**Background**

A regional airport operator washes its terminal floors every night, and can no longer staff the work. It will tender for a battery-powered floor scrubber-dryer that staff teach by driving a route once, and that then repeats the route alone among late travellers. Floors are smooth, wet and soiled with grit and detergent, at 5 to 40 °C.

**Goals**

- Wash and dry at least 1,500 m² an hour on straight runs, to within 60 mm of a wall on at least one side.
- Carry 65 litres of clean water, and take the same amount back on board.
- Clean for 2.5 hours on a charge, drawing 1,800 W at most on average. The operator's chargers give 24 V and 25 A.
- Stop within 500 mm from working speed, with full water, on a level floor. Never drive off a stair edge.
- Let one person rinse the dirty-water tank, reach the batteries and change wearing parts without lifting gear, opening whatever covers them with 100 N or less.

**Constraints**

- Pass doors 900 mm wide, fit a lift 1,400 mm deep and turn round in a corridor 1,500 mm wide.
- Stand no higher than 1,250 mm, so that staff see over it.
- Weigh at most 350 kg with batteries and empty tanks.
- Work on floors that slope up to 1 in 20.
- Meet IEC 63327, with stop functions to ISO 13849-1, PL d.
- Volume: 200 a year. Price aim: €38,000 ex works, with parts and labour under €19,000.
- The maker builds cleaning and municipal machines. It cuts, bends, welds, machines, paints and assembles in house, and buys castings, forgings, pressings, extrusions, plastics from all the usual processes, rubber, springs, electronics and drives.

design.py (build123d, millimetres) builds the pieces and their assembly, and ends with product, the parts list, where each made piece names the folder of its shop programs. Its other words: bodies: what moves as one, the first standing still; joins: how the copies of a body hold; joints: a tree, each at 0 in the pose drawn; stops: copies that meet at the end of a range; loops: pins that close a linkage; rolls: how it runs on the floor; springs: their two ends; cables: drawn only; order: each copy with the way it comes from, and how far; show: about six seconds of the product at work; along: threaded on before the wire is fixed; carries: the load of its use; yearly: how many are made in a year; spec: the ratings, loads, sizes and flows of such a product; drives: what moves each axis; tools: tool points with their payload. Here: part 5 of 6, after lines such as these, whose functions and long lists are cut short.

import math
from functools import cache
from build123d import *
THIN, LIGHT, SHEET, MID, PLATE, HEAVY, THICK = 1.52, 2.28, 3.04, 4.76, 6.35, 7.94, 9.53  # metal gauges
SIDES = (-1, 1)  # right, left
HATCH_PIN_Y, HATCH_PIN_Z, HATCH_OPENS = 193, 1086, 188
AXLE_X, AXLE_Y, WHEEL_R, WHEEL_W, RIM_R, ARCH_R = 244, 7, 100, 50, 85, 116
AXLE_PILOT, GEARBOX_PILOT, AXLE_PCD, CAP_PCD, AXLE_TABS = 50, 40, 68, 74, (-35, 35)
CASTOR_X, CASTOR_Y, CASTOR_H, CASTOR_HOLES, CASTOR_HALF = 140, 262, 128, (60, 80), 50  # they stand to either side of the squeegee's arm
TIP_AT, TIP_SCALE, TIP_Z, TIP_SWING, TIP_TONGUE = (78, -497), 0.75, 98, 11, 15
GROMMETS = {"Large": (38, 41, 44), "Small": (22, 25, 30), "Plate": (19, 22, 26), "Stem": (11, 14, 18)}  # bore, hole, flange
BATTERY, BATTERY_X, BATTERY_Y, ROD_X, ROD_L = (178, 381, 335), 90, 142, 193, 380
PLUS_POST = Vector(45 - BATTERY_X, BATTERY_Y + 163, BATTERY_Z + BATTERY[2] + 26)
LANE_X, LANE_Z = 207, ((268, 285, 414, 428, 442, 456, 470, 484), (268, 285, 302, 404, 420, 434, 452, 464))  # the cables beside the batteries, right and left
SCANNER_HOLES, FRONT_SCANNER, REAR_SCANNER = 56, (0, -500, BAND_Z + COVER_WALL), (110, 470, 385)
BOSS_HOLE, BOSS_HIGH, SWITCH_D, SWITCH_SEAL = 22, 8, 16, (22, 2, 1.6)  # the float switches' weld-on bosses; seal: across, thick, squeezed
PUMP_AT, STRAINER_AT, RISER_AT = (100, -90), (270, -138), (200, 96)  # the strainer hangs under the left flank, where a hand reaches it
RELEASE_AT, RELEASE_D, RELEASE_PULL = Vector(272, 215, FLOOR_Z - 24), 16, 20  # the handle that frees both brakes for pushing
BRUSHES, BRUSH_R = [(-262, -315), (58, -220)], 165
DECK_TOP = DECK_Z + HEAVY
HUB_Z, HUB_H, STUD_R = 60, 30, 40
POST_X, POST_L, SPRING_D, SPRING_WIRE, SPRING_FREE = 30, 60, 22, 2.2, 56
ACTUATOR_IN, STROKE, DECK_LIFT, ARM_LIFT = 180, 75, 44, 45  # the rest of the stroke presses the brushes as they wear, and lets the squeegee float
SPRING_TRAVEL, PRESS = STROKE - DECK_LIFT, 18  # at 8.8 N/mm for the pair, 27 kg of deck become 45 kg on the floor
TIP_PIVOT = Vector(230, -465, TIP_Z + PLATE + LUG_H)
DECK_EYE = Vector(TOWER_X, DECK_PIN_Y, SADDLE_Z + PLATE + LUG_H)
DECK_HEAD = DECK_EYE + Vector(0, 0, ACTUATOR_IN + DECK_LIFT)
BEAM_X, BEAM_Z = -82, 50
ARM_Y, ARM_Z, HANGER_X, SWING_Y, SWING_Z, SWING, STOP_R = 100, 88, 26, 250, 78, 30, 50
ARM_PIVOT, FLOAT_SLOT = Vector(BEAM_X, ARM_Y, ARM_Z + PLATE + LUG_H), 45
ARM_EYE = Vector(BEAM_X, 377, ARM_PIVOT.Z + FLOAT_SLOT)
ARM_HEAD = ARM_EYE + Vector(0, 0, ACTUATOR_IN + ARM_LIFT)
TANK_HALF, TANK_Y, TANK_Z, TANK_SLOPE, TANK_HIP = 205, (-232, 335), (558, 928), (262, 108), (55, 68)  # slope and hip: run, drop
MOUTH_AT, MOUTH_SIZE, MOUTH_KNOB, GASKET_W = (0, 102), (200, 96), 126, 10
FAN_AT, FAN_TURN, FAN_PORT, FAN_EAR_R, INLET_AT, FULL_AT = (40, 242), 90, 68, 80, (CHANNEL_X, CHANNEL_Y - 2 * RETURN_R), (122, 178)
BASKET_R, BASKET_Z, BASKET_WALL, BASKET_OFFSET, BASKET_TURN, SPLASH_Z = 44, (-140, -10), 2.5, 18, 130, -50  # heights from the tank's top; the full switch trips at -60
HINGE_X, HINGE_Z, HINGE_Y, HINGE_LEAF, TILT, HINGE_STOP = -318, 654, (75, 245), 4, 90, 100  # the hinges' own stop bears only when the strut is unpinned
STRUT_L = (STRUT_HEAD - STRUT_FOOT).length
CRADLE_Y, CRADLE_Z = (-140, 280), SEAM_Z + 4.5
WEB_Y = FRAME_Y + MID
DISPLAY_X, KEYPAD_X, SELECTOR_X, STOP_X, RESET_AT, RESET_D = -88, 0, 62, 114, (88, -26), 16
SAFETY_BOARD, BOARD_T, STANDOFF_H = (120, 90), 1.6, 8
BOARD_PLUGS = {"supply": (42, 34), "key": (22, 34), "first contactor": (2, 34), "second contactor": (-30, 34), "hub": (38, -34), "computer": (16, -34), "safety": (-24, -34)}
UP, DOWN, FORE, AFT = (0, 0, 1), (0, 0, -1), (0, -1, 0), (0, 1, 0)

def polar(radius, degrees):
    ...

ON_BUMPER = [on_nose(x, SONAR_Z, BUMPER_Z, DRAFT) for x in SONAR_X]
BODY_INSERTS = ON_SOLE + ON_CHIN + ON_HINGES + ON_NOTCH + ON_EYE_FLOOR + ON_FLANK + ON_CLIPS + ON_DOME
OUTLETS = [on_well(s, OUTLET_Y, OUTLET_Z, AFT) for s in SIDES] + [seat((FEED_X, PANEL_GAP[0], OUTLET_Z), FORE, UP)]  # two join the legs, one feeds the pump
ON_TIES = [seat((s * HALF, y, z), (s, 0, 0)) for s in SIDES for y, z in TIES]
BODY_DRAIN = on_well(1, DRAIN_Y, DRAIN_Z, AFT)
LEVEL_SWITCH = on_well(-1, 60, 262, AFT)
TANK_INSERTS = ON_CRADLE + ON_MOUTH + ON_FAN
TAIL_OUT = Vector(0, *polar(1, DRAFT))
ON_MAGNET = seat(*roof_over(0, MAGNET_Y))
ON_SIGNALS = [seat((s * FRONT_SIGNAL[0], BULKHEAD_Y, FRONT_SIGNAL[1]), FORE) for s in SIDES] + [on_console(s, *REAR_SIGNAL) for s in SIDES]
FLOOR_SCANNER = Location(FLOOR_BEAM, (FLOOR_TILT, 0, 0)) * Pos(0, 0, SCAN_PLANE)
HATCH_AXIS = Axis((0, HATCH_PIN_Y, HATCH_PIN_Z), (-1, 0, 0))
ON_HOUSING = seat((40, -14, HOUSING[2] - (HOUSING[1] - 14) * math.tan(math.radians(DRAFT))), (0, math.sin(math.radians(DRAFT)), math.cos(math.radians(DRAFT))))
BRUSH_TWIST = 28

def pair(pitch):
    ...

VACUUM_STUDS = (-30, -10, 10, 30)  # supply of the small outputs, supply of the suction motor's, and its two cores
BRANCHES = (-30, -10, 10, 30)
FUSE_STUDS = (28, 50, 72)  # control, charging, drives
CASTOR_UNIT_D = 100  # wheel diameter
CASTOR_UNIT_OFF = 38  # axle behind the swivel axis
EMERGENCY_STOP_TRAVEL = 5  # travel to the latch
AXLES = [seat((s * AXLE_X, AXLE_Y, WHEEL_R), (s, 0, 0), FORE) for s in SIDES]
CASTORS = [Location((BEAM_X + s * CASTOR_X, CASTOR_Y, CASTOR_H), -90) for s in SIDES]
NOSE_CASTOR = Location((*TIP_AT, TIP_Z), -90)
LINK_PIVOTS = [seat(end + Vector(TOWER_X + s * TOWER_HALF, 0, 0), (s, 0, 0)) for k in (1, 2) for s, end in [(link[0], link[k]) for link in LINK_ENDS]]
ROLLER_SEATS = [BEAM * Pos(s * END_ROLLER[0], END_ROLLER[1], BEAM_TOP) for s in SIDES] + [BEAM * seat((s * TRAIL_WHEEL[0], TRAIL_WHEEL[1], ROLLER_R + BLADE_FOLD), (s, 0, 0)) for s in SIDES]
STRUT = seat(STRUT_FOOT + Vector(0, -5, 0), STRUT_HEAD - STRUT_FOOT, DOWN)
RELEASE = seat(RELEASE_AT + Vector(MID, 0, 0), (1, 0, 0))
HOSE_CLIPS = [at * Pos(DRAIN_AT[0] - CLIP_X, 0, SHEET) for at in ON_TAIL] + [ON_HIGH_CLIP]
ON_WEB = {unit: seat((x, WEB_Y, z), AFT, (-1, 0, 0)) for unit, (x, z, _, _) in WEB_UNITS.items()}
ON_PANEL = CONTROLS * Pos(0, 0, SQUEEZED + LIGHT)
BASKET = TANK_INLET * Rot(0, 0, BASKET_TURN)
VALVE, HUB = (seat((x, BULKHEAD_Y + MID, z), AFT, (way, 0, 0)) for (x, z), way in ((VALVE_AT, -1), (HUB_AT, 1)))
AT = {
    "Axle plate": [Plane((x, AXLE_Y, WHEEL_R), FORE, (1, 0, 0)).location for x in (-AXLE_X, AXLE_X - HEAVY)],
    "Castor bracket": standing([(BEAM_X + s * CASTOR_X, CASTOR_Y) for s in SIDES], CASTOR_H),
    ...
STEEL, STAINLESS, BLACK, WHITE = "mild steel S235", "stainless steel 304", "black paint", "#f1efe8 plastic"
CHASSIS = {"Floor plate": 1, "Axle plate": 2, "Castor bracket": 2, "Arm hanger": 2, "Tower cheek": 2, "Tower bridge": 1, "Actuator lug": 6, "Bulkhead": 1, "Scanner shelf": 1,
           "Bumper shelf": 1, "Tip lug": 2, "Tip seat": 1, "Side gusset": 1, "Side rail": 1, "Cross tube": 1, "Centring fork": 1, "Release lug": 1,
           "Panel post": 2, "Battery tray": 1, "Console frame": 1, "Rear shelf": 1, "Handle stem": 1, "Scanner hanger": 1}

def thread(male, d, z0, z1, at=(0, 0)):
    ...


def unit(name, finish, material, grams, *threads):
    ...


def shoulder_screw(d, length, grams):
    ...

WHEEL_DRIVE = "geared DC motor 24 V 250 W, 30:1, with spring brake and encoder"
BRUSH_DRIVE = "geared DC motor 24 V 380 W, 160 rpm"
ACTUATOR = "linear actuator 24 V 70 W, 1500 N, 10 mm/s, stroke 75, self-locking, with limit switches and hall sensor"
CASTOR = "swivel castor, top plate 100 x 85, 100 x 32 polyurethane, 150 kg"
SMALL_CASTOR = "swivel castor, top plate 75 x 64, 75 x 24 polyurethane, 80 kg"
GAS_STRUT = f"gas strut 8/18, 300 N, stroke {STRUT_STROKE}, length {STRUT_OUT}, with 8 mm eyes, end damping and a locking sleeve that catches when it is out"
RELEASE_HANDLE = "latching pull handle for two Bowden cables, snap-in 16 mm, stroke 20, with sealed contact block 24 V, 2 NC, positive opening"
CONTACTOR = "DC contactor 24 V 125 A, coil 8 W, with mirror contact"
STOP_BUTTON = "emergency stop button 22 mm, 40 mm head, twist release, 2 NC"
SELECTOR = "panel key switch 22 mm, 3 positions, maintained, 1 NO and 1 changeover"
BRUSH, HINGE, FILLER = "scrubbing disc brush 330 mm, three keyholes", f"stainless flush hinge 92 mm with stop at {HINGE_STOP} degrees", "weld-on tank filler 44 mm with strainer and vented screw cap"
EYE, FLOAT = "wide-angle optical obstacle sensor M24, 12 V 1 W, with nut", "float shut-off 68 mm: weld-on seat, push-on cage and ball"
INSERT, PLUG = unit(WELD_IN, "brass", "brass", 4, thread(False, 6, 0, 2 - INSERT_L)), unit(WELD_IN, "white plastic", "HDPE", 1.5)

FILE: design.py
SCREWS = {  # those in tapped steel and aluminium are fitted with medium thread lock
    "ISO4762 M6x30": ["Spindle screw"], "ISO4762 M8x35": ["Gearbox screw"], "ISO4762 M8x12": ["Swing stop"], "ISO4017 M8x16": ["Castor bolt"], "ISO4017 M6x10": ["Nose castor bolt"], "ISO4032 M8": ["Castor nut"], "ISO4032 M5": ["Cradle nut"], "ISO10642 M6x12": ["Hinge screw"],
    "ISO7380 M4x12 A2": ["Louvre screw"], "ISO7380 M4x16 A2": ["Control screw"], "ISO7380 M5x12 A2": ["Console screw", "Pump screw", "Hood screw", "Deck cover screw"], "ISO7380 M5x8 A2": ["Clip screw"], "ISO7380 M5x14 A2": ["Scanner screw"],
    "ISO7380 M5x10 A2": ["Drop screw", "Blade screw", "Bumper screw", "Band screw", "Panel screw", "Bulkhead screw", "Web screw", "Housing screw"], "ISO7380 M5x16 A2": ["Skirt screw"],
    "ISO7380 M6x12 A2": ["Eye screw", "Tank screw", "Dome screw", "Trim screw", "Handle screw"], "ISO7380 M6x20 A2": ["Body screw", "Fan screw"], "ISO7380 M8x16 A2": ["Hub screw"],
    "ORING 37x2.5": ["Basket ring"], "ISO7045 M3x6": ["Board screw"], "TAPPING 2.9x9.5": ["Lamp screw"], "ISO10511 M4": ["Control nut", "Louvre nut"], "ISO10511 M5x0.8 A2": ["Skirt nut"], "ISO10511 M6x1 A2": ["Roller nut", "Hinge nut", "Knob nut"],
    "ISO7040 M8": ["Battery nut", "Gearbox nut"], "ISO4035 M8": ["Post nut", "Stop lock nut"], "ISO4035 M10": ["Swing nut"], "DIN6799 5": ["Pin clip"], f"ROD M8x{ROD_L}": ["Battery rod"], "ISO2338 3x60": ["Hatch pin"], "FOOT 20x4.5": ["Rubber foot"],
}
BOUGHT = {
    "Wheel gearbox": unit(WHEEL_DRIVE, "aluminium", "steel", 2300, *[thread(False, 6, -HEAVY, -HEAVY - 17, polar(AXLE_PCD / 2, 45 + 90 * k)) for k in range(4)]),
    "Wheel motor": unit(WHEEL_DRIVE, BLACK, "steel", 3100),
    "Wheel brake": unit(WHEEL_DRIVE, "zinc steel", "steel", 700),
    "Wheel encoder": unit(WHEEL_DRIVE, "black plastic", "PA6", 60),
    "Wheel shaft": unit(WHEEL_DRIVE, "steel", "steel", 280),
    "Bearing inner ring": unit("ball bearing 6006-2RS C3, 30 x 55 x 13", "steel", "bearing steel", 42),
    "Bearing outer ring": unit("ball bearing 6006-2RS C3, 30 x 55 x 13", "steel", "bearing steel", 74),
    "Circlip": {**unit("circlip DIN 471 30x1.5", "blackened steel", "spring steel", 4), "flexible": True},
    "Tyre": unit("polyurethane tyre 200 x 50, bore 170", "dark grey rubber", "polyurethane", 510),
    "Wheel key": unit("parallel key DIN 6885 B 6x6x14", "steel", "steel", 4),
    "Brush key": unit("parallel key DIN 6885 B 6x6x20", "steel", "steel", 5),
    "Castor plate": unit(CASTOR, "zinc steel", "steel", 295),
    "Castor fork": unit(CASTOR, "zinc steel", "steel", 304),
    "Castor wheel": unit(CASTOR, "dark grey rubber", "polyurethane", 198),
    "Nose castor plate": unit(SMALL_CASTOR, "zinc steel", "steel", 125),
    "Nose castor fork": unit(SMALL_CASTOR, "zinc steel", "steel", 130),
    "Nose castor wheel": unit(SMALL_CASTOR, "dark grey rubber", "polyurethane", 85),
    "Coupling bush": unit("flanged coupling bush 8 x 12 x 10, 70 Shore A", "black rubber", "rubber NBR", 1),
    "Release body": unit(RELEASE_HANDLE, "zinc steel", "zinc", 50),
    "Release knob": unit(RELEASE_HANDLE, "red plastic", "PA6", 25),
    "Release contacts": unit(RELEASE_HANDLE, "yellow plastic", "PA6", 30),
    "Strut rod": unit(GAS_STRUT, "chrome", "steel", 300),
    "Strut tube": unit(GAS_STRUT, BLACK, "steel", 200),
    "Actuator housing": unit(ACTUATOR, "aluminium", "aluminium", 520),
    "Actuator motor": unit(ACTUATOR, BLACK, "steel", 230),
    "Actuator rod": unit(ACTUATOR, "stainless steel", "stainless steel", 200),
    "Pivot bush": unit("flanged plain bush 10 x 12 x 9, polymer", "#c9b36a plastic", "POM", 1),
    "Swing bush": unit("flanged plain bush 12 x 14 x 9, polymer", "#c9b36a plastic", "POM", 1),
    "Pivot screw": shoulder_screw(10, 10, 20), "Spring post": shoulder_screw(10, POST_L, 45), "Drive stud": shoulder_screw(8, 10, 11),
    "Roller screw": shoulder_screw(8, 16, 14), "Swing pin": shoulder_screw(12, 30, 52), "Cap screw": shoulder_screw(8, 10, 11), "Strut screw": shoulder_screw(8, 10, 11),
    "Brush gearbox": unit(BRUSH_DRIVE, "aluminium", "aluminium", 2100),
    "Brush motor": unit(BRUSH_DRIVE, BLACK, "steel", 5800),
    "Brush shaft": unit(BRUSH_DRIVE, "steel", "steel", 290, thread(False, 8, HUB_Z + 0.5 - DECK_TOP, HUB_Z + HUB_H - 12 - DECK_TOP)),
    "Hub washer": unit("wide washer 8.4 x 30 x 2, A2", "stainless steel", "stainless steel", 10),
    "Brush back": unit(BRUSH, "black plastic", "PP", 950),
    "Bristles": unit(BRUSH, "#2a2a2e plastic", "PP", 450),
    "Nozzle": unit("snap-in hose tail 10 to 12 mm", "black plastic", "POM", 5),
    "Beam knob": unit("star knob 40 mm, stud M8x20", "black plastic", "PA6", 26, thread(True, 8, 0, -20)),
    "Cap knob": unit("star knob 32 mm, stud M6x20", "black plastic", "PA6", 14, thread(True, 6, 0, -20)),
    "Battery": unit("deep-cycle lead battery 12 V 205 Ah, 381 x 178 x 361 over its posts", "#5a2320 plastic", "lead", 58000),
    "Pump": unit("diaphragm water pump 24 V 20 W, 2 l/min", "black plastic", "PP", 780),
    "Strainer": unit("water strainer with stop cock and screw-off bowl, 12 mm tails", "grey plastic", "PP", 110),
    "Water valve": unit("solenoid water valve 24 V 8 W, two outlets", "black plastic", "PA6", 190),
    "Sensor hub": unit("sensor hub 12 V 1 W, eighteen M8 ports, CAN; four ports switch lamps and a sounder, four are wired straight through to a second trunk", "black plastic", "PA6", 160),
    "Traction driver": unit("two-channel DC motor driver 24 V, 2 x 40 A, CAN, with brake outputs, ramped stop input and encoder repeat", "aluminium", "aluminium", 620),
    "Cleaning driver": unit("scrubber controller 24 V, CAN: brushes 2 x 40 A, vacuum 30 A with soft start, actuators 2 x 6 A reversing, pump and valve 3 A; each output current-limited", "aluminium", "aluminium", 850),
    "Safety controller": unit("safety controller 24 V 4 W (18 to 36 V), PL e, 32 inputs, 4 safe outputs 2 A, with test pulses, safe speed, safe direction and CAN", "yellow plastic", "PA6", 320),
    "Fuse block": unit("covered fuse block 32 V, four bolt-down fuses: 60 A, 80 A, 30 A and 10 A", "black plastic", "PA6", 170),
    "Reset button": unit("piezo push button, snap-in 16 mm, 24 V, 1 NO, blue", "blue plastic", "aluminium", 12),
    "Drop sensor": unit("optical floor sensor 24 V 1 W, range 300, two safety outputs", "black plastic", "PC", 45),
    "Tilt switch": unit("sealed tilt switch 24 V, closes at 60 degrees, self-adhesive", "black plastic", "PA6", 20),
    "Computer": unit("fanless navigation computer 12 V 18 W, with gyro, CAN, two Ethernet ports and two lamp outputs", "dark grey paint", "aluminium", 980),
    "Main fuse": unit("battery terminal clamp with isolating knob, cover and three fuses, 100 A, 40 A and 7.5 A, 32 V", "red plastic", "PA6", 230),
    "Cable clip": unit("push-on cable clip for M8 rod, cable to 10 mm", "black plastic", "PA6", 1),
    "Hose clip": {**unit("spring tool clip 28 mm, coated, mouth 22", "black plastic", "spring steel", 9), "flexible": True},
    "Chin shim": unit("laminated shim washer 6.6 x 22, peeled to fit from 7 mm", "stainless steel", "stainless steel", 8),
    "Magnet": unit("neodymium disc magnet 10 x 3; the pair holds with 8 N", "nickel", "steel", 2),
    "Contactor": unit(CONTACTOR, "black plastic", "PA6", 430),
    "Second contactor": unit(f"{CONTACTOR} and 22 ohm precharge resistor", "black plastic", "PA6", 450),
    "Charging socket": unit("panel charging socket 24 V 50 A, two poles and four pilot contacts, keyed", "grey plastic", "PC", 90),
    "Socket cap": unit("push-on rubber cap with lanyard, for the charging socket", "black rubber", "rubber EPDM", 14),
    "Louvre": unit("louvred vent 212 x 88 with filter mat and gasket, IP54", "#17181b plastic", "ABS", 85),
    "Signal lamp": unit("amber LED signal lamp 12 V 1 W, smoked lens 38 mm, M22, with seal, IP67", "#2b2620 plastic", "PC", 22, thread(True, 22, -0.5, -14)),
    "Sounder": unit("panel sounder 12 V 0.5 W, 85 dB, M22, with seal, IP65", "black plastic", "PA6", 18, thread(True, 22, -0.5, -14)),
    "Signal nut": unit("lock nut M22x1.5, polyamide", "black plastic", "PA6", 2, thread(False, 22, 0, 5)),
    "Body washer": unit("wide washer 6.4 x 20 x 2, A2", "stainless steel", "stainless steel", 4),
    "Standoff": unit("hexagon standoff M3x8, male and female", "brass", "brass", 2, thread(True, 3, 0, -5), thread(False, 3, STANDOFF_H, STANDOFF_H - 6)),
    "Scanner": unit("safety laser scanner 24 V 6 W, 270 degrees, two OSSD outputs, switched fields, contour as reference, Ethernet", "black plastic", "PC", 800, *[thread(False, 5, 0, -10, at) for at in pair(SCANNER_HOLES)]),
    "Sonar": unit("ultrasonic sensor 19 mm, snap-in, 12 V 0.3 W", "#3a3b40 plastic", "PBT", 14),
    "Eye sensor": unit(EYE, "black plastic", "PC", 45, thread(True, 24, 0, -22)),
    "Eye nut": unit(EYE, "black plastic", "PA6", 3, thread(False, 24, 0, 5)),
    "Safety edge": unit("pressure-sensitive safety edge 32 x 26, foam-filled, made to the outline, switches at 3 with 18 of overtravel, self-adhesive, four-wire, monitored", "black rubber", "rubber EPDM", 290),
    "Deck edge": unit("pressure-sensitive safety edge 23 x 11, self-adhesive, four-wire, monitored", "black rubber", "rubber EPDM", 80),
    "Display": unit("colour display 4 inch, 5 V 1.5 W, with self-adhesive bezel gasket", "#101820 plastic", "ABS", 130),
    "Keypad": unit("membrane keypad, eight keys, self-adhesive", "grey plastic", "PET", 12),
    "Selector head": unit(SELECTOR, "chrome", "zinc", 22, thread(True, 22, -2, -12)),
    "Selector nut": unit(SELECTOR, "black plastic", "PA6", 2, thread(False, 22, -LIGHT, -LIGHT - 5)),
    "Selector key": unit(SELECTOR, "chrome", "brass", 20),
    "Selector contacts": unit(SELECTOR, "black plastic", "PA6", 26),
    "Stop body": unit(STOP_BUTTON, "yellow plastic", "PA6", 12, thread(True, 22, -0.5, -13)),
    "Stop nut": unit(STOP_BUTTON, "black plastic", "PA6", 2, thread(False, 22, -LIGHT, -LIGHT - 6)),
    "Stop button": unit(STOP_BUTTON, "red plastic", "PA6", 14),
    "Stop contacts": unit(STOP_BUTTON, "black plastic", "PA6", 28),
    "Bar pin": unit("slotted spring pin ISO 8752 6 x 32, heavy duty", "blackened steel", "spring steel", 6),
    "Sleeve": unit("spacer sleeve 6.3 x 8 x 3.2", "stainless steel", "stainless steel", 0.5),
    "Gasket sleeve": unit("spacer sleeve 6.3 x 8 x 3.5", "stainless steel", "stainless steel", 0.5),
    **{f"{size} grommet": unit(f"rubber grommet for a {hole} mm hole, bore {bore}", "black rubber", "rubber EPDM", round(hole / 10)) for size, (bore, hole, _) in GROMMETS.items()},
    "Grip": unit("handlebar grip 22.2 x 130", "black rubber", "TPE", 65),
    "Thumb stick": unit("hall thumb joystick, snap-in 16 mm, 5 V", "black plastic", "PA6", 18),
    "Body insert": INSERT, "Tank insert": INSERT, "Body plug": PLUG, "Tank plug": PLUG,
    "Outlet elbow": unit("weld-on tank elbow 16 mm, tail 12 mm", "black plastic", "HDPE", 9),
    "Drain elbow": unit("weld-on tank elbow 25 mm, tail 23 mm", "black plastic", "HDPE", 28),
    "Sump elbow": unit("weld-on tank elbow 25 mm, short, tail 23 mm", "black plastic", "HDPE", 20),
    "Full switch": unit("top-entry float switch M16x1.5, fitted from outside, reed contact", "white plastic", "PP", 18, thread(True, SWITCH_D, -2, -13)),
    "Level switch": unit("side-entry float switch M16x1.5, fitted from outside, reed contact", "white plastic", "PP", 18, thread(True, SWITCH_D, -2, -13)),
    "Switch boss": unit("spin-weld tank boss M16x1.5, for a 22 mm hole", "white plastic", "HDPE", 6, thread(False, SWITCH_D, BOSS_HIGH - SWITCH_SEAL[2], -6)),
    "Switch seal": unit("flat sealing washer 16 x 22 x 2, EPDM", "black rubber", "rubber EPDM", 0.4),
    "Drain cuff": unit("drain hose cuff 28 mm with plug", "black rubber", "TPE", 55),
    "Filler neck": unit(FILLER, "black plastic", "HDPE", 35, thread(True, 50, 6, 22)),
    "Filler cap": unit(FILLER, "blue plastic", "PP", 22, thread(False, 50, 6, 22)),
    "Hinge leaf": unit(HINGE, "stainless steel", "stainless steel", 170),
    "Hinge flap": unit(HINGE, "stainless steel", "stainless steel", 150, *[thread(True, 6, CRADLE_Z - HINGE_Z, CRADLE_Z - HINGE_Z + 12, (x, 0)) for x in (36, 62)]),
    "Suction elbow": unit("weld-on return bend 38 mm, 180 degrees, centres 100, with grooved inner spigot", "black plastic", "HDPE", 45),
    "Exhaust elbow": unit("snap-in hose elbow 38 mm, with seal", "black plastic", "PP", 45),
    "Float seat": unit(FLOAT, "white plastic", "HDPE", 22),
    "Float screen": unit("push-on filter screen 68 x 94, stainless mesh 0.3 mm", "stainless steel", "stainless steel", 25),
    "Float cage": unit(FLOAT, "white plastic", "PP", 40),
    "Float ball": unit(FLOAT, "white plastic", "PP", 12),
    "Suction motor": unit("two-stage bypass vacuum motor 24 V 500 W, tangential", "zinc steel", "steel", 2300),
    "Silencer": unit("push-on rubber silencer 38 mm, with 90 degree outlet", "black rubber", "rubber EPDM", 90),
}


def some(name, last, first=1):
    return [f"{name}-{k}" for k in range(first, last + 1)]


def one(k, *names):
    return [f"{name}-{k}" for name in names]


def xyz(v):
    return [round(c, 4) for c in Vector(v)]


def out_of(at):
    return Plane(at).z_dir


HANDS = ("right", "left")
LINKS = [f"{level} {hand} link" for level in ("lower", "upper") for hand in HANDS]
ROLLERS = [f"{hand} {kind}" for kind in ("wall roller", "trailing wheel") for hand in HANDS]
BODIES = {
    "frame": ["Floor plate-1"],
    **{f"{hand} wheel": one(k, "Wheel shaft", "Wheel centre", "Tyre", "Wheel key", "Drive cap") + some("Bearing outer ring", 2 * k, 2 * k - 1) + some("Cap screw", 4 * k, 4 * k - 3) + some("Coupling bush", 4 * k, 4 * k - 3) for k, hand in enumerate(HANDS, 1)},
    **{f"{hand} castor": one(k, "Castor fork") for k, hand in enumerate(HANDS, 1)},
    **{f"{hand} castor wheel": one(k, "Castor wheel") for k, hand in enumerate(HANDS, 1)},
    **{link: one(k, "Deck link", "Pivot bush") + one(k + 4, "Pivot bush") for k, link in enumerate(LINKS, 1)},
    "deck": one(1, "Deck plate", "Deck cover", "Deck skirt", "Skirt band", "Deck edge") + some("Gearbox nut", 8) + some("Skirt screw", 4) + some("Skirt nut", 4) + some("Pivot screw", 8, 5) + some("Gearbox screw", 8) + some("Deck cover screw", 4)
    + [c for k in (1, 2) for c in one(k, "Deck lug", "Deck spring", "Spring post", "Post nut", "Brush gearbox", "Brush motor", "Nozzle")],
    "saddle": one(1, "Saddle", "Actuator pin", "Pin clip") + some("Actuator lug", 2),
    **{f"{hand} brush": one(k, "Brush shaft", "Brush key", "Brush hub", "Hub washer", "Hub screw", "Brush back", "Bristles") + some("Drive stud", 3 * k, 3 * k - 2) for k, hand in enumerate(HANDS, 1)},
    "tip arm": ["Tip arm-1", "Spring cup-2", "Tip spring-1", "Nose castor plate-1"] + some("Arm ear", 4, 3) + some("Pivot bush", 12, 11) + some("Nose castor bolt", 4),
    "nose castor": ["Nose castor fork-1"], "nose castor wheel": ["Nose castor wheel-1"],
    "deck actuator": one(1, "Actuator housing", "Actuator motor"), "deck rod": ["Actuator rod-1"],
    "squeegee actuator": one(2, "Actuator housing", "Actuator motor"), "squeegee rod": ["Actuator rod-2"],
    "lift arm": one(1, "Lift arm", "Pivot boss", "Swing stop", "Stop lock nut") + one(3, "Actuator pin", "Pin clip") + some("Arm ear", 2) + some("Swing bush", 2) + some("Pivot bush", 10, 9) + some("Float lug", 2),
    "squeegee": one(1, "Swing arm", "Swing pin", "Swing nut", "Beam plate", "Rear rib", "Front rib", "Rear blade", "Front blade", "Rear strap", "Front strap", "Spigot") + some("Blade screw", 10)
    + some("Roller screw", 4) + [c for k in (1, 2) for c in one(k, "Beam boss", "Wheel lug", "Roller nut", "Beam knob")],
    **{roller: one(k, "Roller") for k, roller in enumerate(ROLLERS, 1)},
    "tank": one(1, "Tank cradle", "Recovery tank", "Sump elbow", "Debris basket", "Basket ring", "Tank cap", "Lid gasket", "Knob nut", "Suction elbow", "Full switch", "Tilt switch", "Float seat", "Float cage", "Float ball", "Float screen",
                "Tank gasket", "Suction motor", "Silencer", "Exhaust elbow", "Hood", "Magnet", "Hatch bracket", "Hatch pin") + one(2, "Strut lug", "Strut screw", "Switch boss", "Switch seal")
    + [c for name, count in (("Hinge flap", 2), ("Hinge nut", 4), ("Rubber foot", 2), ("Tank insert", len(TANK_INSERTS)), ("Tank screw", 3), ("Cap knob", 3), ("Fan screw", 3), ("Hood screw", 4), ("Cradle nut", 4), ("Tank plug", len(TANK_INSERTS))) for c in some(name, count)],
    "strut rod": ["Strut rod-1"], "strut tube": ["Strut tube-1"], "brake release": ["Release knob-1"],
    "hatch": one(1, "Hatch", "Hatch strap", "Hatch lip") + ["Magnet-2"],
    "stop button": ["Stop button-1"], "key": ["Selector key-1"],
}


def joined(kind, base, *others):
    return [[c, base, kind] for group in others for c in ([group] if isinstance(group, str) else group)]


def paired(kind, name, base, count):
    return [[a, b, kind] for a, b in zip(some(name, count), some(base, count))]


CLIPS = (some("Cable clip", len(LANE_Z[0])), some("Cable clip", len(AT["Cable clip"]), len(LANE_Z[0]) + 1))
JOINS = [
    *joined("weld", "Floor plate-1", *[some(name, CHASSIS[name]) for name in ("Axle plate", "Castor bracket", "Arm hanger", "Tower cheek", "Panel post", "Battery tray", "Console frame", "Side gusset", "Side rail", "Centring fork", "Release lug")], "Strut post-1"),
    *joined("weld", "Strut post-1", "Strut lug-1"),
    *joined("weld", "Cross tube-1", some("Tower cheek", 2), "Side gusset-1", "Side rail-1"),
    *joined("weld", "Bumper shelf-1", some("Tip lug", 2), "Tip seat-1", "Spring cup-1"), *joined("weld", "Tip arm-1", some("Arm ear", 4, 3), "Spring cup-2"),
    *joined("weld", "Tower bridge-1", some("Tower cheek", 2), some("Actuator lug", 4, 3)),
    *joined("weld", "Bulkhead-1", some("Tower cheek", 2), "Scanner shelf-1", "Scanner hanger-1", "Bumper shelf-1", "Side rail-1", "Tip seat-1"),
    *joined("weld", "Console frame-1", some("Actuator lug", 6, 5), "Rear shelf-1", "Handle stem-1"),
    *joined("weld", "Castor bracket-1", some("Castor nut", 4)), *joined("weld", "Castor bracket-2", some("Castor nut", 8, 5)), *joined("weld", "Tank cradle-1", some("Cradle nut", 4), "Strut lug-2"),
    *joined("weld", "Deck plate-1", some("Deck lug", 2)),
    *joined("weld", "Saddle-1", some("Actuator lug", 2)),
    *joined("weld", "Lift arm-1", some("Arm ear", 2), some("Float lug", 2), "Pivot boss-1"),
    *joined("weld", "Beam plate-1", "Rear rib-1", "Front rib-1", "Spigot-1", some("Beam boss", 2), some("Wheel lug", 2)),
    *paired("glue", "Tyre", "Wheel centre", 2), *paired("snap", "Circlip", "Spindle", 2), *[[f"Brush back-{(k + 2) // 3}", f"Drive stud-{k}", "snap"] for k in range(1, 7)],
    *[[f"Bearing outer ring-{k}", f"Wheel centre-{(k + 1) // 2}", "press"] for k in range(1, 5)],
    *[[f"Pivot bush-{k}", f"Deck link-{(k - 1) % 4 + 1}", "press"] for k in range(1, 9)],
    *[[f"Pivot bush-{k + 8}", f"Arm ear-{k}", "press"] for k in range(1, 5)], *[[f"Coupling bush-{k}", f"Drive cap-{(k + 3) // 4}", "press"] for k in range(1, 9)], *joined("press", "Pivot boss-1", some("Swing bush", 2)),
    *joined("snap", "Deck plate-1", some("Nozzle", 2)), ["Release contacts-1", "Release body-1", "snap"], ["Socket cap-1", "Charging socket-1", "press"],
    ["Float cage-1", "Float seat-1", "press"], ["Float screen-1", "Float cage-1", "press"], *joined("press", "Basket ring-1", "Debris basket-1", "Suction elbow-1"), ["Release body-1", "Release lug-1", "snap"], ["Reset button-1", "Control panel-1", "snap"],
    *joined("weld", "Body-1", some("Outlet elbow", 3), "Drain elbow-1", "Filler neck-1", "Switch boss-1", some("Flank tie", 4), some("Body plug", len(BODY_INSERTS))),
    *joined("weld", "Recovery tank-1", "Sump elbow-1", "Suction elbow-1", "Float seat-1", "Switch boss-2", some("Tank plug", len(TANK_INSERTS))),
    *joined("snap", "Bumper-1", some("Sonar", 3)), ["Sonar-4", "Side panel-1", "snap"], ["Sonar-5", "Side panel-2", "snap"],
    *joined("snap", "Console frame-1", some("Large grommet", 3), "Small grommet-3"), *joined("snap", "Bulkhead-1", some("Small grommet", 2)), ["Stem grommet-1", "Handle stem-1", "snap"],
    *joined("snap", "Floor plate-1", some("Plate grommet", 2)), *[[f"Plate grommet-{k}", f"Tower cheek-{2 - k % 2}", "snap"] for k in range(3, 7)],
    *joined("clamp", "Battery rod-1", CLIPS[0]), *joined("clamp", "Battery rod-2", CLIPS[1]), ["Main fuse-1", "Battery-1", "clamp"], *joined("rests", "Battery tray-1", some("Battery", 2)),
    *joined("press", "Grip bar-1", some("Grip", 2)), ["Thumb stick-1", "Handle housing-1", "snap"], ["Silencer-1", "Suction motor-1", "press"], ["Bar pin-1", "Handle plug-1", "press"],
    ["Exhaust elbow-1", "Hood-1", "snap"], ["Selector contacts-1", "Selector head-1", "snap"],
    ["Drain cuff-1", "Hose clip-5", "clamp"], ["Drain cuff-2", "Hose clip-4", "clamp"],
    *joined("glue", "Control panel-1", "Display-1", "Keypad-1"), *joined("glue", "Tank cradle-1", some("Rubber foot", 2), "Tilt switch-1"),
    ["Lid gasket-1", "Tank cap-1", "glue"], ["Tank gasket-1", "Suction motor-1", "glue"], ["Safety edge-1", "Bumper-1", "glue"], ["Lamp lens-1", "Lamp bezel-1", "glue"], ["Hatch bracket-1", "Hood-1", "glue"], ["Hatch pin-1", "Hatch bracket-1", "glue"], ["Hatch strap-1", "Hatch-1", "glue"],
    *joined("glue", "Console cover-1", "Console gasket-1", "Stem seal-1"), ["Control gasket-1", "Control panel-1", "glue"], *joined("glue", "Dome-1", "Right eye rim-1", "Left eye rim-1"),
    *joined("press", "Console gasket-1", some("Gasket sleeve", 6)), *joined("press", "Control gasket-1", some("Gasket sleeve", 10, 7)),
    ["Hatch lip-1", "Hatch-1", "glue"], ["Magnet-1", "Hood-1", "glue"], ["Magnet-2", "Hatch lip-1", "glue"], ["Deck edge-1", "Deck cover-1", "glue"],
]
ACROSS = Vector(1, 0, 0)


def joint(name, kind, on, moves, at, axis, **more):
    return {"name": name, "type": kind, "on": on, "moves": moves, "at": xyz(at), "axis": xyz(axis), **more}


JOINTS = [
    *[joint(f"{hand} wheel", "hinge", "frame", f"{hand} wheel", at.position, ACROSS) for hand, at in zip(HANDS, AXLES)],
    *[joint(f"{hand} castor swivel", "hinge", "frame", f"{hand} castor", at.position, UP) for hand, at in zip(HANDS, CASTORS)],
    *[joint(f"{hand} castor wheel", "hinge", f"{hand} castor", f"{hand} castor wheel", (at * Pos(-CASTOR_UNIT_OFF, 0, CASTOR_UNIT_D / 2 - CASTOR_H)).position, ACROSS) for hand, at in zip(HANDS, CASTORS)],
    joint("deck actuator", "hinge", "frame", "deck actuator", DECK_HEAD, ACROSS),
    joint("deck lift", "slide", "deck actuator", "deck rod", DECK_EYE, UP, range=[DECK_LIFT - STROKE, DECK_LIFT], after={"saddle": 0}),  # below 0 it follows worn brushes, or presses the springs
    *[joint(link, "hinge", "frame", link, at.position, ACROSS) for link, at in zip(LINKS, LINK_PIVOTS)],
    joint("deck", "hinge", LINKS[0], "deck", LINK_PIVOTS[4].position, ACROSS),
    joint("saddle", "slide", "deck", "saddle", DECK_EYE, DOWN, range=[0, SPRING_TRAVEL]),
    *[joint(f"{hand} brush", "hinge", "deck", f"{hand} brush", (*at, HUB_Z), UP) for hand, at in zip(HANDS, BRUSHES)],
    joint("squeegee actuator", "hinge", "frame", "squeegee actuator", ARM_HEAD, ACROSS),
    joint("squeegee lift", "slide", "squeegee actuator", "squeegee rod", ARM_EYE, UP, range=[ARM_LIFT - STROKE, ARM_LIFT]),
    joint("lift arm", "hinge", "frame", "lift arm", ARM_PIVOT, ACROSS),
    joint("squeegee swing", "hinge", "lift arm", "squeegee", (BEAM_X, SWING_Y, SWING_Z), UP, range=[-SWING, SWING], holds_by="load"),
    joint("tip arm", "hinge", "frame", "tip arm", TIP_PIVOT, AFT, range=[0, TIP_SWING]),
    joint("nose castor swivel", "hinge", "tip arm", "nose castor", NOSE_CASTOR.position, UP),
    joint("nose castor wheel", "hinge", "nose castor", "nose castor wheel", (NOSE_CASTOR * Pos(Vector(-CASTOR_UNIT_OFF, 0, CASTOR_UNIT_D / 2 - CASTOR_H) * TIP_SCALE)).position, ACROSS),
    *[joint(roller, "hinge", "squeegee", roller, at.position, out_of(at)) for roller, at in zip(ROLLERS, ROLLER_SEATS)],
    joint("tank tilt", "hinge", "frame", "tank", (HINGE_X, 0, HINGE_Z), FORE, range=[0, TILT], holds_by=["Strut tube-1", "Strut rod-1"]),
    joint("strut", "hinge", "frame", "strut rod", STRUT.position, AFT),
    joint("strut stroke", "slide", "strut rod", "strut tube", STRUT.position, out_of(STRUT)),
    joint("brake release", "slide", "frame", "brake release", RELEASE.position, ACROSS, range=[0, RELEASE_PULL], holds_by=["Release knob-1", "Release body-1"]),
    joint("hatch", "hinge", "tank", "hatch", HATCH_AXIS.position, HATCH_AXIS.direction, range=[0, HATCH_OPENS], holds_by="hand"),
    joint("stop button", "slide", "frame", "stop button", (ON_PANEL * Pos(STOP_X, 0)).position, -out_of(ON_PANEL), range=[0, EMERGENCY_STOP_TRAVEL], holds_by=["Stop button-1", "Stop body-1"]),
    joint("key", "hinge", "frame", "key", (ON_PANEL * Pos(SELECTOR_X, 0)).position, out_of(ON_PANEL), range=[-45, 45], holds_by=["Selector key-1", "Selector head-1"]),
]
LOOPS = [{"between": pair_of, "at": xyz(at), "axis": xyz(ACROSS)} for pair_of, at in
         [([link, "deck"], at.position) for link, at in zip(LINKS[1:], LINK_PIVOTS[5:])] + [(["deck rod", "saddle"], DECK_EYE), (["squeegee rod", "lift arm"], ARM_EYE)]]
LOOPS += [{"between": ["strut tube", "tank"], "at": xyz((STRUT * Pos(0, 0, STRUT_L)).position), "axis": list(AFT)}]
STOPS = [{"joint": name, "at": at, "between": between} for name, at, between in (
    ("squeegee swing", -SWING, ["Swing arm-1", "Swing stop-1"]), ("squeegee swing", SWING, ["Swing arm-1", "Swing stop-1"]), ("saddle", 0, ["Saddle-1", "Spring post-1"]),
    ("tip arm", 0, ["Tip arm-1", "Tip seat-1"]), ("tip arm", TIP_SWING, ["Tip arm-1", "Tip seat-1"]),
    ("tank tilt", 0, ["Rubber foot-1", "Body-1"]), ("tank tilt", TILT, ["Strut tube-1", "Strut rod-1"]), ("hatch", 0, ["Hatch-1", "Hood-1"]), ("hatch", HATCH_OPENS, ["Hatch strap-1", "Hatch bracket-1"]))]
DRIVES = [
    *[{"joint": f"{hand} wheel", "by": one(k, "Wheel motor", "Wheel shaft"), "rated": 20, "peak": 50, "speed": 570, "brake": True} for k, hand in enumerate(HANDS, 1)],
    *[{"joint": f"{hand} brush", "by": one(k, "Brush gearbox", "Brush shaft"), "rated": 18, "peak": 45, "speed": 960} for k, hand in enumerate(HANDS, 1)],
    *[{"joint": name, "by": one(k, "Actuator housing", "Actuator rod"), "rated": 1500, "peak": 1500, "speed": 10, "brake": True} for k, name in enumerate(("deck lift", "squeegee lift"), 1)],
]

# ---- Order of assembly

CLEAR = 1300  # a move that takes a piece out of the machine
ABOVE, BELOW, AHEAD, BEHIND, LEFT, RIGHT = (Vector(way) * CLEAR for way in (UP, DOWN, FORE, AFT, ACROSS, -ACROSS))


def put(copies, *moves):
    """One step; the moves lead from the copies' place outward."""
    step = {"put": [copies] if isinstance(copies, str) else copies}
    if len(moves) == 1:
        return {**step, "from": xyz(Vector(moves[0]).normalized()), "travel": round(Vector(moves[0]).length)}
    return {**step, "path": [xyz(move) for move in moves]} if moves else step


def along_axes(name, places=None, numbers=None, travel=CLEAR, *then):
    """Steps that bring each copy in along the z of its place; those with the same way share a step."""
    ways = {}
    for k, at in enumerate(places or AT[name], 1):
        if numbers is None or k in numbers:
            ways.setdefault(tuple(xyz(out_of(at))), []).append(f"{name}-{k}")
    return [put(copies, Vector(way) * travel, *then) for way, copies in ways.items()]


def insert_steps(tank, places):
    return [put(one(k, f"{tank} plug", f"{tank} insert"), out_of(at) * 60) for k, at in enumerate(places, 1)]


def group(name, steps, *moves):
    return [{"group": name, "steps": steps}, put(f"@{name}", *moves)]


def wheel_steps(k):
    out = out_of(AXLES[k - 1])
    bearings = [put(one(n, "Bearing inner ring", "Bearing outer ring"), out * CLEAR) for n in (2 * k - 1, 2 * k)]
    return [
        put(one(k, "Wheel gearbox", "Wheel motor", "Wheel brake", "Wheel encoder", "Wheel shaft"), out * -6, BELOW),
        put(f"Spindle-{k}", out * CLEAR), put(some("Spindle screw", 4 * k, 4 * k - 3), out * CLEAR), put(f"Wheel key-{k}", AHEAD),
        *group(f"wheel {k}", [put(f"Wheel centre-{k}"), put(f"Tyre-{k}", out * CLEAR), *bearings], out * CLEAR),
        put(f"Circlip-{k}", out * CLEAR), put(f"Drive cap-{k}", out * CLEAR), put(some("Coupling bush", 4 * k, 4 * k - 3), out * CLEAR), put(some("Cap screw", 4 * k, 4 * k - 3), out * CLEAR),
        put(one(k, "Castor plate", "Castor fork", "Castor wheel"), BELOW),
        *[put(f"Castor bolt-{4 * k - 3 + n}", (0, 0, -17), ACROSS * (25 if n % 2 else -25), BELOW) for n in range(4)],
    ]


def link_steps(k):
    out, away = out_of(LINK_PIVOTS[k - 1]), ((0, 0, 30), (0, -45, 0), ABOVE)
    return group(f"link {k}", [put(f"Deck link-{k}"), put(one(k, "Pivot bush") + one(k + 4, "Pivot bush"), out * -CLEAR)], out * 15, *away) + [put(one(k, "Pivot screw") + one(k + 4, "Pivot screw"), out * 30, *away)]


def brush_steps(k):
    return [
        put(one(k, "Brush gearbox", "Brush motor", "Brush shaft"), *([(0, 0, 50), (0, 35, 0)] if k == 1 else []), ABOVE), put(some("Gearbox screw", 4 * k, 4 * k - 3), (0, 0, 300), (0, 40, 0), ABOVE),
        put(some("Gearbox nut", 4 * k, 4 * k - 3), BELOW),
        put(f"Brush key-{k}", (20, 0, 0), BELOW), *group(f"hub {k}", [put(f"Brush hub-{k}"), put(some("Drive stud", 3 * k, 3 * k - 2), BELOW)], BELOW),
        put(f"Hub washer-{k}", BELOW), put(f"Hub screw-{k}", BELOW),
    ]


def actuator(k):
    return one(k, "Actuator housing", "Actuator motor", "Actuator rod")


def pin_steps(k, *then):
    return [put(f"Actuator pin-{k}", ACROSS * (45 if then else CLEAR), *then), put(f"Pin clip-{k}", (0, -30, 0))]


PANEL_OUT = out_of(ON_PANEL) * 300
ORDER = [
    put("Floor plate-1"), put(some("Axle plate", 2) + some("Arm hanger", 2) + one(1, "Centring fork", "Release lug"), BELOW),
    *[step for k in (1, 2) for step in group(f"bracket {k}", [put(f"Castor bracket-{k}"), put(some("Castor nut", 4 * k, 4 * k - 3), ABOVE)], BELOW)],
    put(some("Tower cheek", 2) + some("Panel post", 2) + one(1, "Side gusset", "Side rail", "Strut post", "Console frame"), ABOVE), put("Cross tube-1", LEFT), put("Battery tray-1", ABOVE), put("Strut lug-1", LEFT),
    *group("bridge", [put("Tower bridge-1"), put(some("Actuator lug", 4, 3), BELOW)], ABOVE),
    put("Bulkhead-1", AHEAD), put(one(1, "Scanner shelf", "Scanner hanger"), AHEAD),
    *group("shelf", [put("Bumper shelf-1"), put(some("Tip lug", 2) + one(1, "Tip seat", "Spring cup"), BELOW)], AHEAD), put(some("Actuator lug", 6, 5), (0, -40, 0), ABOVE), put(one(1, "Rear shelf", "Handle stem"), BEHIND),
    *along_axes("Large grommet"), *along_axes("Small grommet"), *along_axes("Stem grommet"),
    *along_axes("Plate grommet"), put(one(1, "Release body", "Release knob"), LEFT), put("Release contacts-1", ACROSS * -40, BELOW), put(some("Drop sensor", 2), BELOW), *along_axes("Drop screw"),
    *group("tip arm", [
        put("Tip arm-1"), put(some("Arm ear", 4, 3) + ["Spring cup-2"], ABOVE), put("Pivot bush-11", (0, 20, 0), ABOVE), put("Pivot bush-12", (0, -20, 0), ABOVE),
        put(one(1, "Nose castor plate", "Nose castor fork", "Nose castor wheel"), BELOW),
        *[put(f"Nose castor bolt-{k}", (0, 0, -11), ACROSS * (25 if k > 2 else -25), BELOW) for k in range(1, 5)]], ACROSS * 25, BELOW),
    *along_axes("Pivot screw", numbers=(11, 12), travel=40), put("Tip spring-1", AHEAD),
    *wheel_steps(1), *wheel_steps(2),
    *group("arms", [
        put("Lift arm-1"), put(some("Arm ear", 2) + some("Float lug", 2) + ["Pivot boss-1"], ABOVE), put("Pivot bush-9", ACROSS * 20, ABOVE), put("Pivot bush-10", ACROSS * -20, ABOVE),
        put("Swing bush-1", BELOW), put("Swing bush-2", ABOVE), put("Swing stop-1", BELOW), put("Stop lock nut-1", ABOVE), put("Swing arm-1", BELOW), put("Swing pin-1", ABOVE), put("Swing nut-1", BELOW),
        put(actuator(2), ABOVE), *pin_steps(3)], BELOW),
    put("Pivot screw-9", ACROSS * -40, BELOW), put("Pivot screw-10", ACROSS * 40, BELOW), *pin_steps(4, (0, -40, 0), ABOVE),
    *group("deck", [
        put("Deck plate-1"), put(some("Deck lug", 2), ABOVE), put(some("Nozzle", 2), ABOVE), put("Deck cover-1", ABOVE), put(some("Deck cover screw", 4), ABOVE), put("Deck edge-1", RIGHT),
        {"put": ["Deck skirt-1"], "in_place": "wound"}, put("Skirt band-1", BELOW), *along_axes("Skirt screw"), *along_axes("Skirt nut", None, None, 30, BELOW), put(some("Deck spring", 2), ABOVE),
        *group("saddle", [put("Saddle-1"), put(some("Actuator lug", 2), ABOVE), put(actuator(1), ABOVE), *pin_steps(1)], ABOVE),
        put(some("Spring post", 2), (0, 0, 80), AHEAD), put(some("Post nut", 2), BELOW)], BELOW),
    *pin_steps(2), *[step for k in range(1, 5) for step in link_steps(k)], *brush_steps(1), *brush_steps(2),
    put("Pump-1", (0, 0, 50), (0, 70, 0), ABOVE), put(some("Pump screw", 2), (0, 0, 100), (0, -45, 0), ABOVE), put("Strainer-1", BELOW), put(some("Pump screw", 4, 3), BELOW),
    put(one(1, "Water valve", "Sensor hub"), (0, 50, 0), ABOVE), put(some("Bulkhead screw", 4), (0, 62, 0), ABOVE),
    put(one(1, "Traction driver", "Cleaning driver", "Computer", "Contactor", "Second contactor", "Safety controller", "Fuse block", "Charging socket") + some("Standoff", 4), BEHIND), *along_axes("Web screw"), put("Safety board-1", BEHIND), *along_axes("Board screw"),
    put("Socket cap-1", BEHIND), put("Scanner-2", BEHIND), put(some("Scanner screw", 4, 3), ABOVE),
    *group("console", [
        put("Console cover-1"), put("Console gasket-1", AHEAD), put(some("Gasket sleeve", 6), AHEAD), put(some("Louvre", 2) + ["Stem seal-1"], BEHIND), *along_axes("Louvre screw"), *along_axes("Louvre nut"),
        *along_axes("Signal lamp", ON_SIGNALS, (3, 4)), *along_axes("Signal nut", None, (4, 5), 30, AHEAD),
        *group("controls", [put("Control panel-1"), put("Control gasket-1", -PANEL_OUT), put(some("Gasket sleeve", 10, 7), -PANEL_OUT),
                            put(one(1, "Display", "Keypad", "Reset button"), PANEL_OUT), put(one(1, "Selector head", "Selector key"), PANEL_OUT), put(one(1, "Stop body", "Stop button"), PANEL_OUT),
                            put(one(1, "Selector nut", "Stop nut"), -PANEL_OUT), put(one(1, "Selector contacts", "Stop contacts"), -PANEL_OUT)], PANEL_OUT),
        put(some("Control screw", 4), PANEL_OUT), put(some("Control nut", 4), PANEL_OUT / -20, AHEAD)], BEHIND),
    *along_axes("Console screw"),
    *group("handle", [
        put("Handle plug-1"), put("Grip bar-1", LEFT), put("Bar pin-1", ABOVE), *along_axes("Grip"),
        *group("housing", [put("Handle housing-1"), put("Thumb stick-1", out_of(ON_HOUSING) * 100)], BEHIND), *along_axes("Housing screw")], BEHIND), *along_axes("Handle screw"),
    *group("bumper", [put("Bumper-1"), *along_axes("Sonar", numbers=(1, 2, 3)), put("Safety edge-1", AHEAD)], AHEAD), put(some("Bumper screw", 4), (0, 0, 30), AHEAD),
    put("Scanner-1", AHEAD), put(some("Scanner screw", 2), ABOVE), put("Scanner-3", Plane(FLOOR_SCANNER).y_dir * -150, AHEAD), *along_axes("Scanner screw", numbers=(5, 6)),

    put(some("Signal lamp", 2) + ["Sounder-1"], AHEAD), put(some("Signal nut", 3), (0, 25, 0), (0, 0, 110), (0, 40, 0), ABOVE), put("Front band-1", AHEAD), put(some("Band screw", 4), BELOW),
    put(some("Chin shim", 2), ABOVE),
    *group("body", [
        put("Body-1"), *insert_steps("Body", BODY_INSERTS), *along_axes("Flank tie", ON_TIES), *along_axes("Outlet elbow", OUTLETS, None, 60, BELOW), put("Drain elbow-1", out_of(BODY_DRAIN) * 60, ABOVE),
        *[put(copy, out_of(LEVEL_SWITCH) * 100, ABOVE) for copy in one(1, "Switch boss", "Switch seal", "Level switch")],
        put("Filler neck-1", ABOVE), put("Filler cap-1", ABOVE),
        *group("lamp", [put("Lamp bezel-1"), put("Lamp lens-1", AHEAD), put("Lamp board-1", BEHIND), *along_axes("Lamp screw")], AHEAD),
        *group("eyes", [put("Eye bracket-1"), put(some("Eye sensor", 2), AHEAD), *along_axes("Eye nut")], ABOVE), *along_axes("Eye screw"), put("Dome-1", ABOVE),
        put(one(1, "Right eye rim", "Left eye rim"), ABOVE),
        put("Flank pod-1", RIGHT), put(some("Clip plate", 4), BEHIND), *along_axes("Sleeve"), *along_axes("Dome screw"), *along_axes("Trim screw"),
        *[put(one(k, "Hinge leaf", "Hinge flap"), ABOVE) for k in (1, 2)], *along_axes("Hinge screw")], ABOVE),
    *[step for name in ("Body washer", "Body screw") for step in (put(some(name, 4), BELOW), put(some(name, 6, 5), (0, 0, -40), (0, 170, 0), ABOVE))],
    *along_axes("Hose clip", HOSE_CLIPS), *along_axes("Clip screw"), put(some("Drain cuff", 2), ABOVE),
    *[step for k, clips in enumerate(CLIPS, 1) for step in group(f"rod {k}", [put(f"Battery rod-{k}"), *[put(clip, ABOVE) for clip in clips]], ABOVE)],
    put(some("Battery", 2), ABOVE), put("Battery bar-1", ABOVE), *along_axes("Battery nut"), put("Main fuse-1", ABOVE),
    put(one(1, "Strut rod", "Strut tube"), (0, -20, 0), ABOVE), put("Strut screw-1", (0, -25, 0), ABOVE),
    *group("tank", [
        put("Recovery tank-1"), *insert_steps("Tank", TANK_INSERTS), put("Sump elbow-1", BELOW), put(one(1, "Suction elbow", "Float seat") + ["Switch boss-2"], ABOVE),
        put("Switch seal-2", ABOVE), put("Full switch-1", ABOVE),
        *group("basket", [put("Debris basket-1"), put("Basket ring-1", ABOVE)], (0, 0, -24), Vector(*MOUTH_AT, TANK_Z[1]) - (BASKET * Pos(BASKET_OFFSET, 0)).position, ABOVE),
        put(one(1, "Float cage", "Float ball"), (0, 0, -20), Vector(MOUTH_AT) - Vector(FAN_AT), ABOVE), put("Float screen-1", (0, 0, -100), Vector(MOUTH_AT) - Vector(FAN_AT), ABOVE),
        *group("fan", [put("Suction motor-1"), put("Tank gasket-1", BELOW)], ABOVE), *along_axes("Fan screw"), put("Silencer-1", LEFT),
        *group("cradle", [put("Tank cradle-1"), *along_axes("Cradle nut", None, None, 20, ABOVE), put("Strut lug-2", BELOW)], BELOW), *along_axes("Tank screw"), put(some("Rubber foot", 2), BELOW), put("Tilt switch-1", ABOVE)], ABOVE),
    *along_axes("Hinge nut"), put("Strut screw-2", (0, -375, 0), (0, 0, -240), LEFT),
    *[step for k, way in ((1, RIGHT), (2, LEFT)) for step in group(f"panel {k}", [put(f"Side panel-{k}"), put(f"Sonar-{k + 3}", way)], way)], *along_axes("Panel screw"),
    *group("hood", [put("Hood-1"), put("Exhaust elbow-1", TAIL_OUT * -30, BELOW), put("Magnet-1", out_of(ON_MAGNET) * 60), put("Hatch bracket-1", ABOVE)], ABOVE), *along_axes("Hood screw"),
    *group("cap", [put("Tank cap-1"), put("Lid gasket-1", BELOW), put("Cap knob-3", ABOVE), put("Knob nut-1", BELOW)], ABOVE), put(some("Cap knob", 2), ABOVE),
    *group("hatch", [put("Hatch-1"), put(one(1, "Hatch strap", "Hatch lip"), ABOVE), put("Magnet-2", out_of(ON_MAGNET) * -60)], ABOVE), put("Hatch pin-1", LEFT),
    *group("beam", [
        put("Beam plate-1"), put(one(1, "Rear rib", "Front rib"), BELOW), put(some("Beam boss", 2) + some("Wheel lug", 2) + ["Spigot-1"], ABOVE),
        put(one(1, "Rear blade", "Front blade"), BELOW), put(one(1, "Rear strap", "Front strap"), BELOW), *along_axes("Blade screw", travel=30),
        *along_axes("Roller", ROLLER_SEATS, range(1, 5)), *along_axes("Roller screw", None, range(1, 5)), *along_axes("Roller nut")], BELOW),
    put(some("Beam knob", 2), (0, 0, 40), BEHIND),
    *[{**put(one(k, "Brush back", "Bristles"), BELOW), "turn": {"at": [*at, 0], "axis": list(UP), "angle": -s * BRUSH_TWIST}} for k, s, at in zip((1, 2), SIDES, BRUSHES)],
]

# ---- Electrics and hoses
# 24 V power: two 12 V 205 Ah batteries in series; on the plus post an isolator and a 100 A fuse; 25 mm2 cable through two contactors in series
#   to the fuse block; 55 A mean, 90 A with every drive at its rating, 165 A for seconds. The first contactor closes on no load, the drivers
#   charge through the resistor across the second, and this closes 0.5 s later.
#   60 A, 10 mm2: traction driver, 2 x 40 A: wheel motors (13 A, 32 A peak) and their brakes (0.5 A, 20 N m at the wheel) by a hybrid cable each;
#     an encoder cable each.
#   80 A, 16 mm2: cleaning driver's two brush stages (20 A, 40 A peak each).
#   30 A, 4 mm2: its suction stage, with soft start, and by studs of its own the suction motor (21 A).
#   10 A, 1.5 mm2: its two reversing bridges for the actuators (3 A each), and its outputs for pump (1 A) and valve (0.4 A). In lifting, the deck's
#     bridge is limited to 400 N, 130 N over the deck's weight, and lets the deck down again if it stalls.
#   Charging: an outside 25 A charger, the capped socket, two 10 mm2 leads and a 40 A fuse on the plus post. The tilt switch is wired straight to one
#     pair of pilot contacts, in the charger's own enable loop: with the key off and the contactors open, it runs only while the tank stands open.
#     The other pair tells the safety controller, which then keeps the contactors open and the scanners off.
# 24 V control (up to 32 V in charging): a 7.5 A fuse on the plus post, 1 mm2, the safety board's 5 A fuse and the key switch (off, manual, automatic);
#   from there the safety controller, and through it the three scanners, both drop sensors and the two coils (0.35 A each).
# 12 V 2.3 A and 5 V 0.5 A: converters on the safety board, for 9 to 36 V and 9 to 72 V. 12 V: computer and sensor hub; 5 V: display, keypad, thumb stick.
#   Sensor hub: five sonars, two eye sensors, the clean tank's level switch, the blue lamp, the front signal lamps and the sounder. The computer switches
#   the rear signal lamps. The recovery tank's full switch goes to the cleaning driver, which stops water and suction, and the computer ends the run.
#   The front and rear scanners send their scans to the computer by an Ethernet cable each. CAN joins computer, drivers, hub and safety controller.
#   The sounder and all four amber lamps warn for 2 s before each start or restart, and at a fault; the lamps pulse while it runs, and those of one
#   side flash before a turn. They hang on the control supply, so they work while the drives are dead.
# Stop circuit, two channels (category 3, PL d), all on the safety controller: both NC contacts of the stop button and both of the brake release, on
#   test pulses (4 cores each); each scanner's two OSSD outputs and two field selects (8 cores); both four-wire edges and both drop sensors' output pairs,
#   through the hub's second trunk; both encoders, repeated by the traction driver; both sides of the key's changeover; the reset button. Each of two safe
#   outputs holds one contactor, and their mirror contacts are read back before every start, so that a welded one bars it.
#   Stop button, brake release, edges, floor scanner and drop sensors open both contactors at once: the drivers die, the brakes close, the water stops,
#   and the computer stays on. They latch until the reset button is pressed and let go. While the red handle under the left flank frees the brakes for
#   pushing, it can't be started; and before each run each motor pulls against its closed brake, and an encoder that moves bars the run.
#   The floor scanner watches its line for 560 to each side, 250 outside the tyres. It trips if the floor lies 60 too low or gives no echo, which is
#   650 before the nose castor and 1120 before a wheel gets there, at any angle to an edge; and if something 50 high lies in the path, 425 before the
#   safety edge meets it. The level scanners' protective field ramps it to rest, and the contactors then open on no load.
#   Their warning field slows it to 0.3 m/s, as do turns, and walls beside the path; within 300 of what the sonars see ahead it creeps at 0.1 m/s, and
#   within 100 it stops. From a creep it stops in 20, which the front edge takes up.
#   With the key at manual the rear field is muted for the operator, the front ones are short, and the speed is watched at 0.5 m/s. There, holding reset
#   lets the thumb stick back it off an edge or out of a field at 0.1 m/s; the stop button and the brake release are never muted.


def cable(d, finish, *corners):
    """A cable along a polyline with rounded corners; a corner is (x, y, z) on the frame, or (body, x, y, z)."""
    bodies = [c[0] if len(c) == 4 else "frame" for c in corners]
    points = [Vector(c[-3:]) for c in corners]
    legs = [b - a for a, b in zip(points, points[1:])]
    through = [[bodies[0], xyz(points[0]), xyz(legs[0].normalized())]]
    for body, point, a, b in zip(bodies[1:], points[1:], legs, legs[1:]):
        reach = min(3.5 * d, 0.48 * a.length, 0.48 * b.length)
        through += [[body, xyz(point + leg.normalized() * way * reach), xyz(leg.normalized())] for leg, way in ((a, -1), (b, 1))]
    return {"d": d, "finish": finish, "through": through + [[bodies[-1], xyz(points[-1]), xyz(legs[-1].normalized())]]}


def point_on(place, x=0, y=0, z=0):
    return tuple((place * Pos(x, y, z)).position)


LEAD, RED, HOSE, TUBE = "black rubber", "red rubber", "dark grey rubber", "#b8c4c8 plastic"
WELL_END, TOP = 349, WEB_Y + 46  # the gap behind the batteries, the drivers' terminals
POST_Z = PLUS_POST.Z - 4
CONTROL_STUD, CHARGING_STUD, MAIN_STUD = (tuple(PLUS_POST + Vector(x, 0, 16)) for x in FUSE_STUDS)


def lane(side, z, x, way_z, y=WELL_END):
    """Aft beside the batteries at the height z, and through the console's web at x, way_z."""
    return [(side * LANE_X, y, z), (x, y + 8, way_z), (x, TOP + 14, way_z)]


def past_gusset(z):
    """Into the right lane at the height z, over the side gusset."""
    return [(-LANE_X - 9, -165, z), (-LANE_X - 9, -85, z), (-LANE_X, 0, z)]


def stud(driver, k):
    """Studs 0 and 1 are the supply's; a motor's two cores go to 2 and 3, or 4 and 5."""
    x, _, z = point_on(ON_WEB[driver], 20 * k - 50, -36)
    return [(x, TOP + 16, z - 32), (x, TOP + 2, z)]


def socket(driver, x):
    x, _, z = point_on(ON_WEB[driver], x, 34)
    return [(x, TOP + 30, z), (x, TOP, z)]


def on_unit(unit, x, y, z, out=24):
    """A cable's last leg, straight onto a terminal of a unit on the console's web."""
    return [point_on(ON_WEB[unit], x, y, z + out), point_on(ON_WEB[unit], x, y, z)]


def safety(x, row):
    return on_unit("safety", x, 18 * row, 48, 22 if row > 0 else 44)


def contactor(which, end):
    return on_unit(f"{which} contactor", 0, 14 * end, 60)


def port(k, row):
    x, y, z = point_on(HUB, 17 * k - 42.5, 17 * row, 28)
    return [(x, y + 26, z), (x, y, z)]


def terminal(plug, aside=0):
    x, y, z = point_on(ON_WEB["board"] * Pos(aside, 0), *BOARD_PLUGS[plug], STANDOFF_H + BOARD_T)
    return [(x, y + 62, z), (x, y, z)]


def computer(x, side):
    x, y, z = point_on(ON_WEB["computer"], x, 58 * side, 24)
    return [(x, y + 50, z + 14 * side), (x, y, z + 14 * side), (x, y, z)]


def behind_panel(x, depth):
    return [point_on(ON_PANEL, x, 0, -depth), point_on(ON_PANEL, x, 0, -depth - 16)]


def wheel_cables(s, way_x, k):
    x, y = s * RISER_AT[0], RISER_AT[1]
    return [
        cable(10, LEAD, (s * 99, AXLE_Y + 46, WHEEL_R), (x, AXLE_Y + 62, WHEEL_R), (x, y - 3, 130), (x, y - 3, 255), (s * LANE_X, y + 25, 285), *lane(s, 285, way_x, 453), *stud("traction", k)),
        cable(5, LEAD, (s * 21, AXLE_Y + 26, WHEEL_R), (s * 21, AXLE_Y + 46, WHEEL_R + 5), (s * 45, AXLE_Y + 52, 135), (s * 150, AXLE_Y + 54, 135), (x, y + 6, 135), (x, y + 6, 245), (s * LANE_X, y + 28, 268), *lane(s, 268, way_x + s * 11, 457, WELL_END + 9),
              (way_x + s * 11, TOP + 44, 480), *socket("traction", -30 * s)),
    ]


def nose_cable(k, socket, *start):
    """From inside the bumper, under the bulkhead on the left, and across to the hub."""
    x, y = 168 + 5 * k, -320 - 5 * k
    return cable(4, LEAD, *start, (x - 22, -505, 178), (x, -440, 168), (x, -392, 168), (x, -392, 440), (x, y, 484), (-150, y, 484), *socket)


def sonar_cable(k):
    x, y, z = point_on(ON_BUMPER[k], z=-24)
    x1 = x * 0.88
    return nose_cable(k, port(k + 3, -1), (x, y, z), (x1, y + 14, z), (x1, -548, 172 + 5 * k), *[(120, -548, 172 + 5 * k)] * (k < 2))


def tank_cable(d, y, *start):
    """Down between tank and hood, with a loop at the hinges, and to the console's web."""
    return [*start, ("tank", -240, y - 150, 760), ("tank", -240, y - 10, 705), ("tank", -214, y, 675), (-214, y + 6, 610), (-196, 352, 560), (-190, 355, 520)]


CABLES = [
    # Supply
    cable(12, LEAD, (-135, -21, POST_Z), (45, -21, POST_Z)),
    cable(12, RED, MAIN_STUD, (62, 325, MAIN_STUD[2]), (62, 355, 530), (62, 357, 473), (62, 500, 473), (10, 502, 650), (40, 500, 760), *contactor("first", -1)),
    cable(12, RED, *contactor("first", 1)[::-1], *contactor("second", 1)),
    cable(12, RED, *contactor("second", -1)[::-1], (160, 490, 740), (160, 502, 451), (0, 502, 451), *on_unit("fuses", 0, -14, 34)),
    cable(12, LEAD, (135, 305, POST_Z), (135, 345, POST_Z), (80, 350, 520), (78, 365, 471), (78, TOP + 25, 471), *stud("cleaning", 1)),
    cable(8, RED, *on_unit("fuses", BRANCHES[3], 14, 34)[::-1], *stud("traction", 0)),
    cable(9, RED, *on_unit("fuses", BRANCHES[2], 14, 34, 50)[::-1], (110, 486, 485), *stud("cleaning", 0)),
    *[cable(d, RED, *on_unit("fuses", BRANCHES[k], 14, 34, 60)[::-1], *on_unit("cleaning", VACUUM_STUDS[k], -4, 46, 46)) for k, d in ((0, 3), (1, 5))],
    cable(8, LEAD, point_on(ON_WEB["cleaning"], -30, -36, 48), (105, 480, 535), (-45, 480, 535), point_on(ON_WEB["traction"], -30, -36, 48)),
    cable(4, RED, CONTROL_STUD, (CONTROL_STUD[0], 326, CONTROL_STUD[2]), (48, 330, 535), (50, 358, 464), (57, 380, 464), (57, 492, 464), (30, 492, 700), *terminal("supply", -2)),
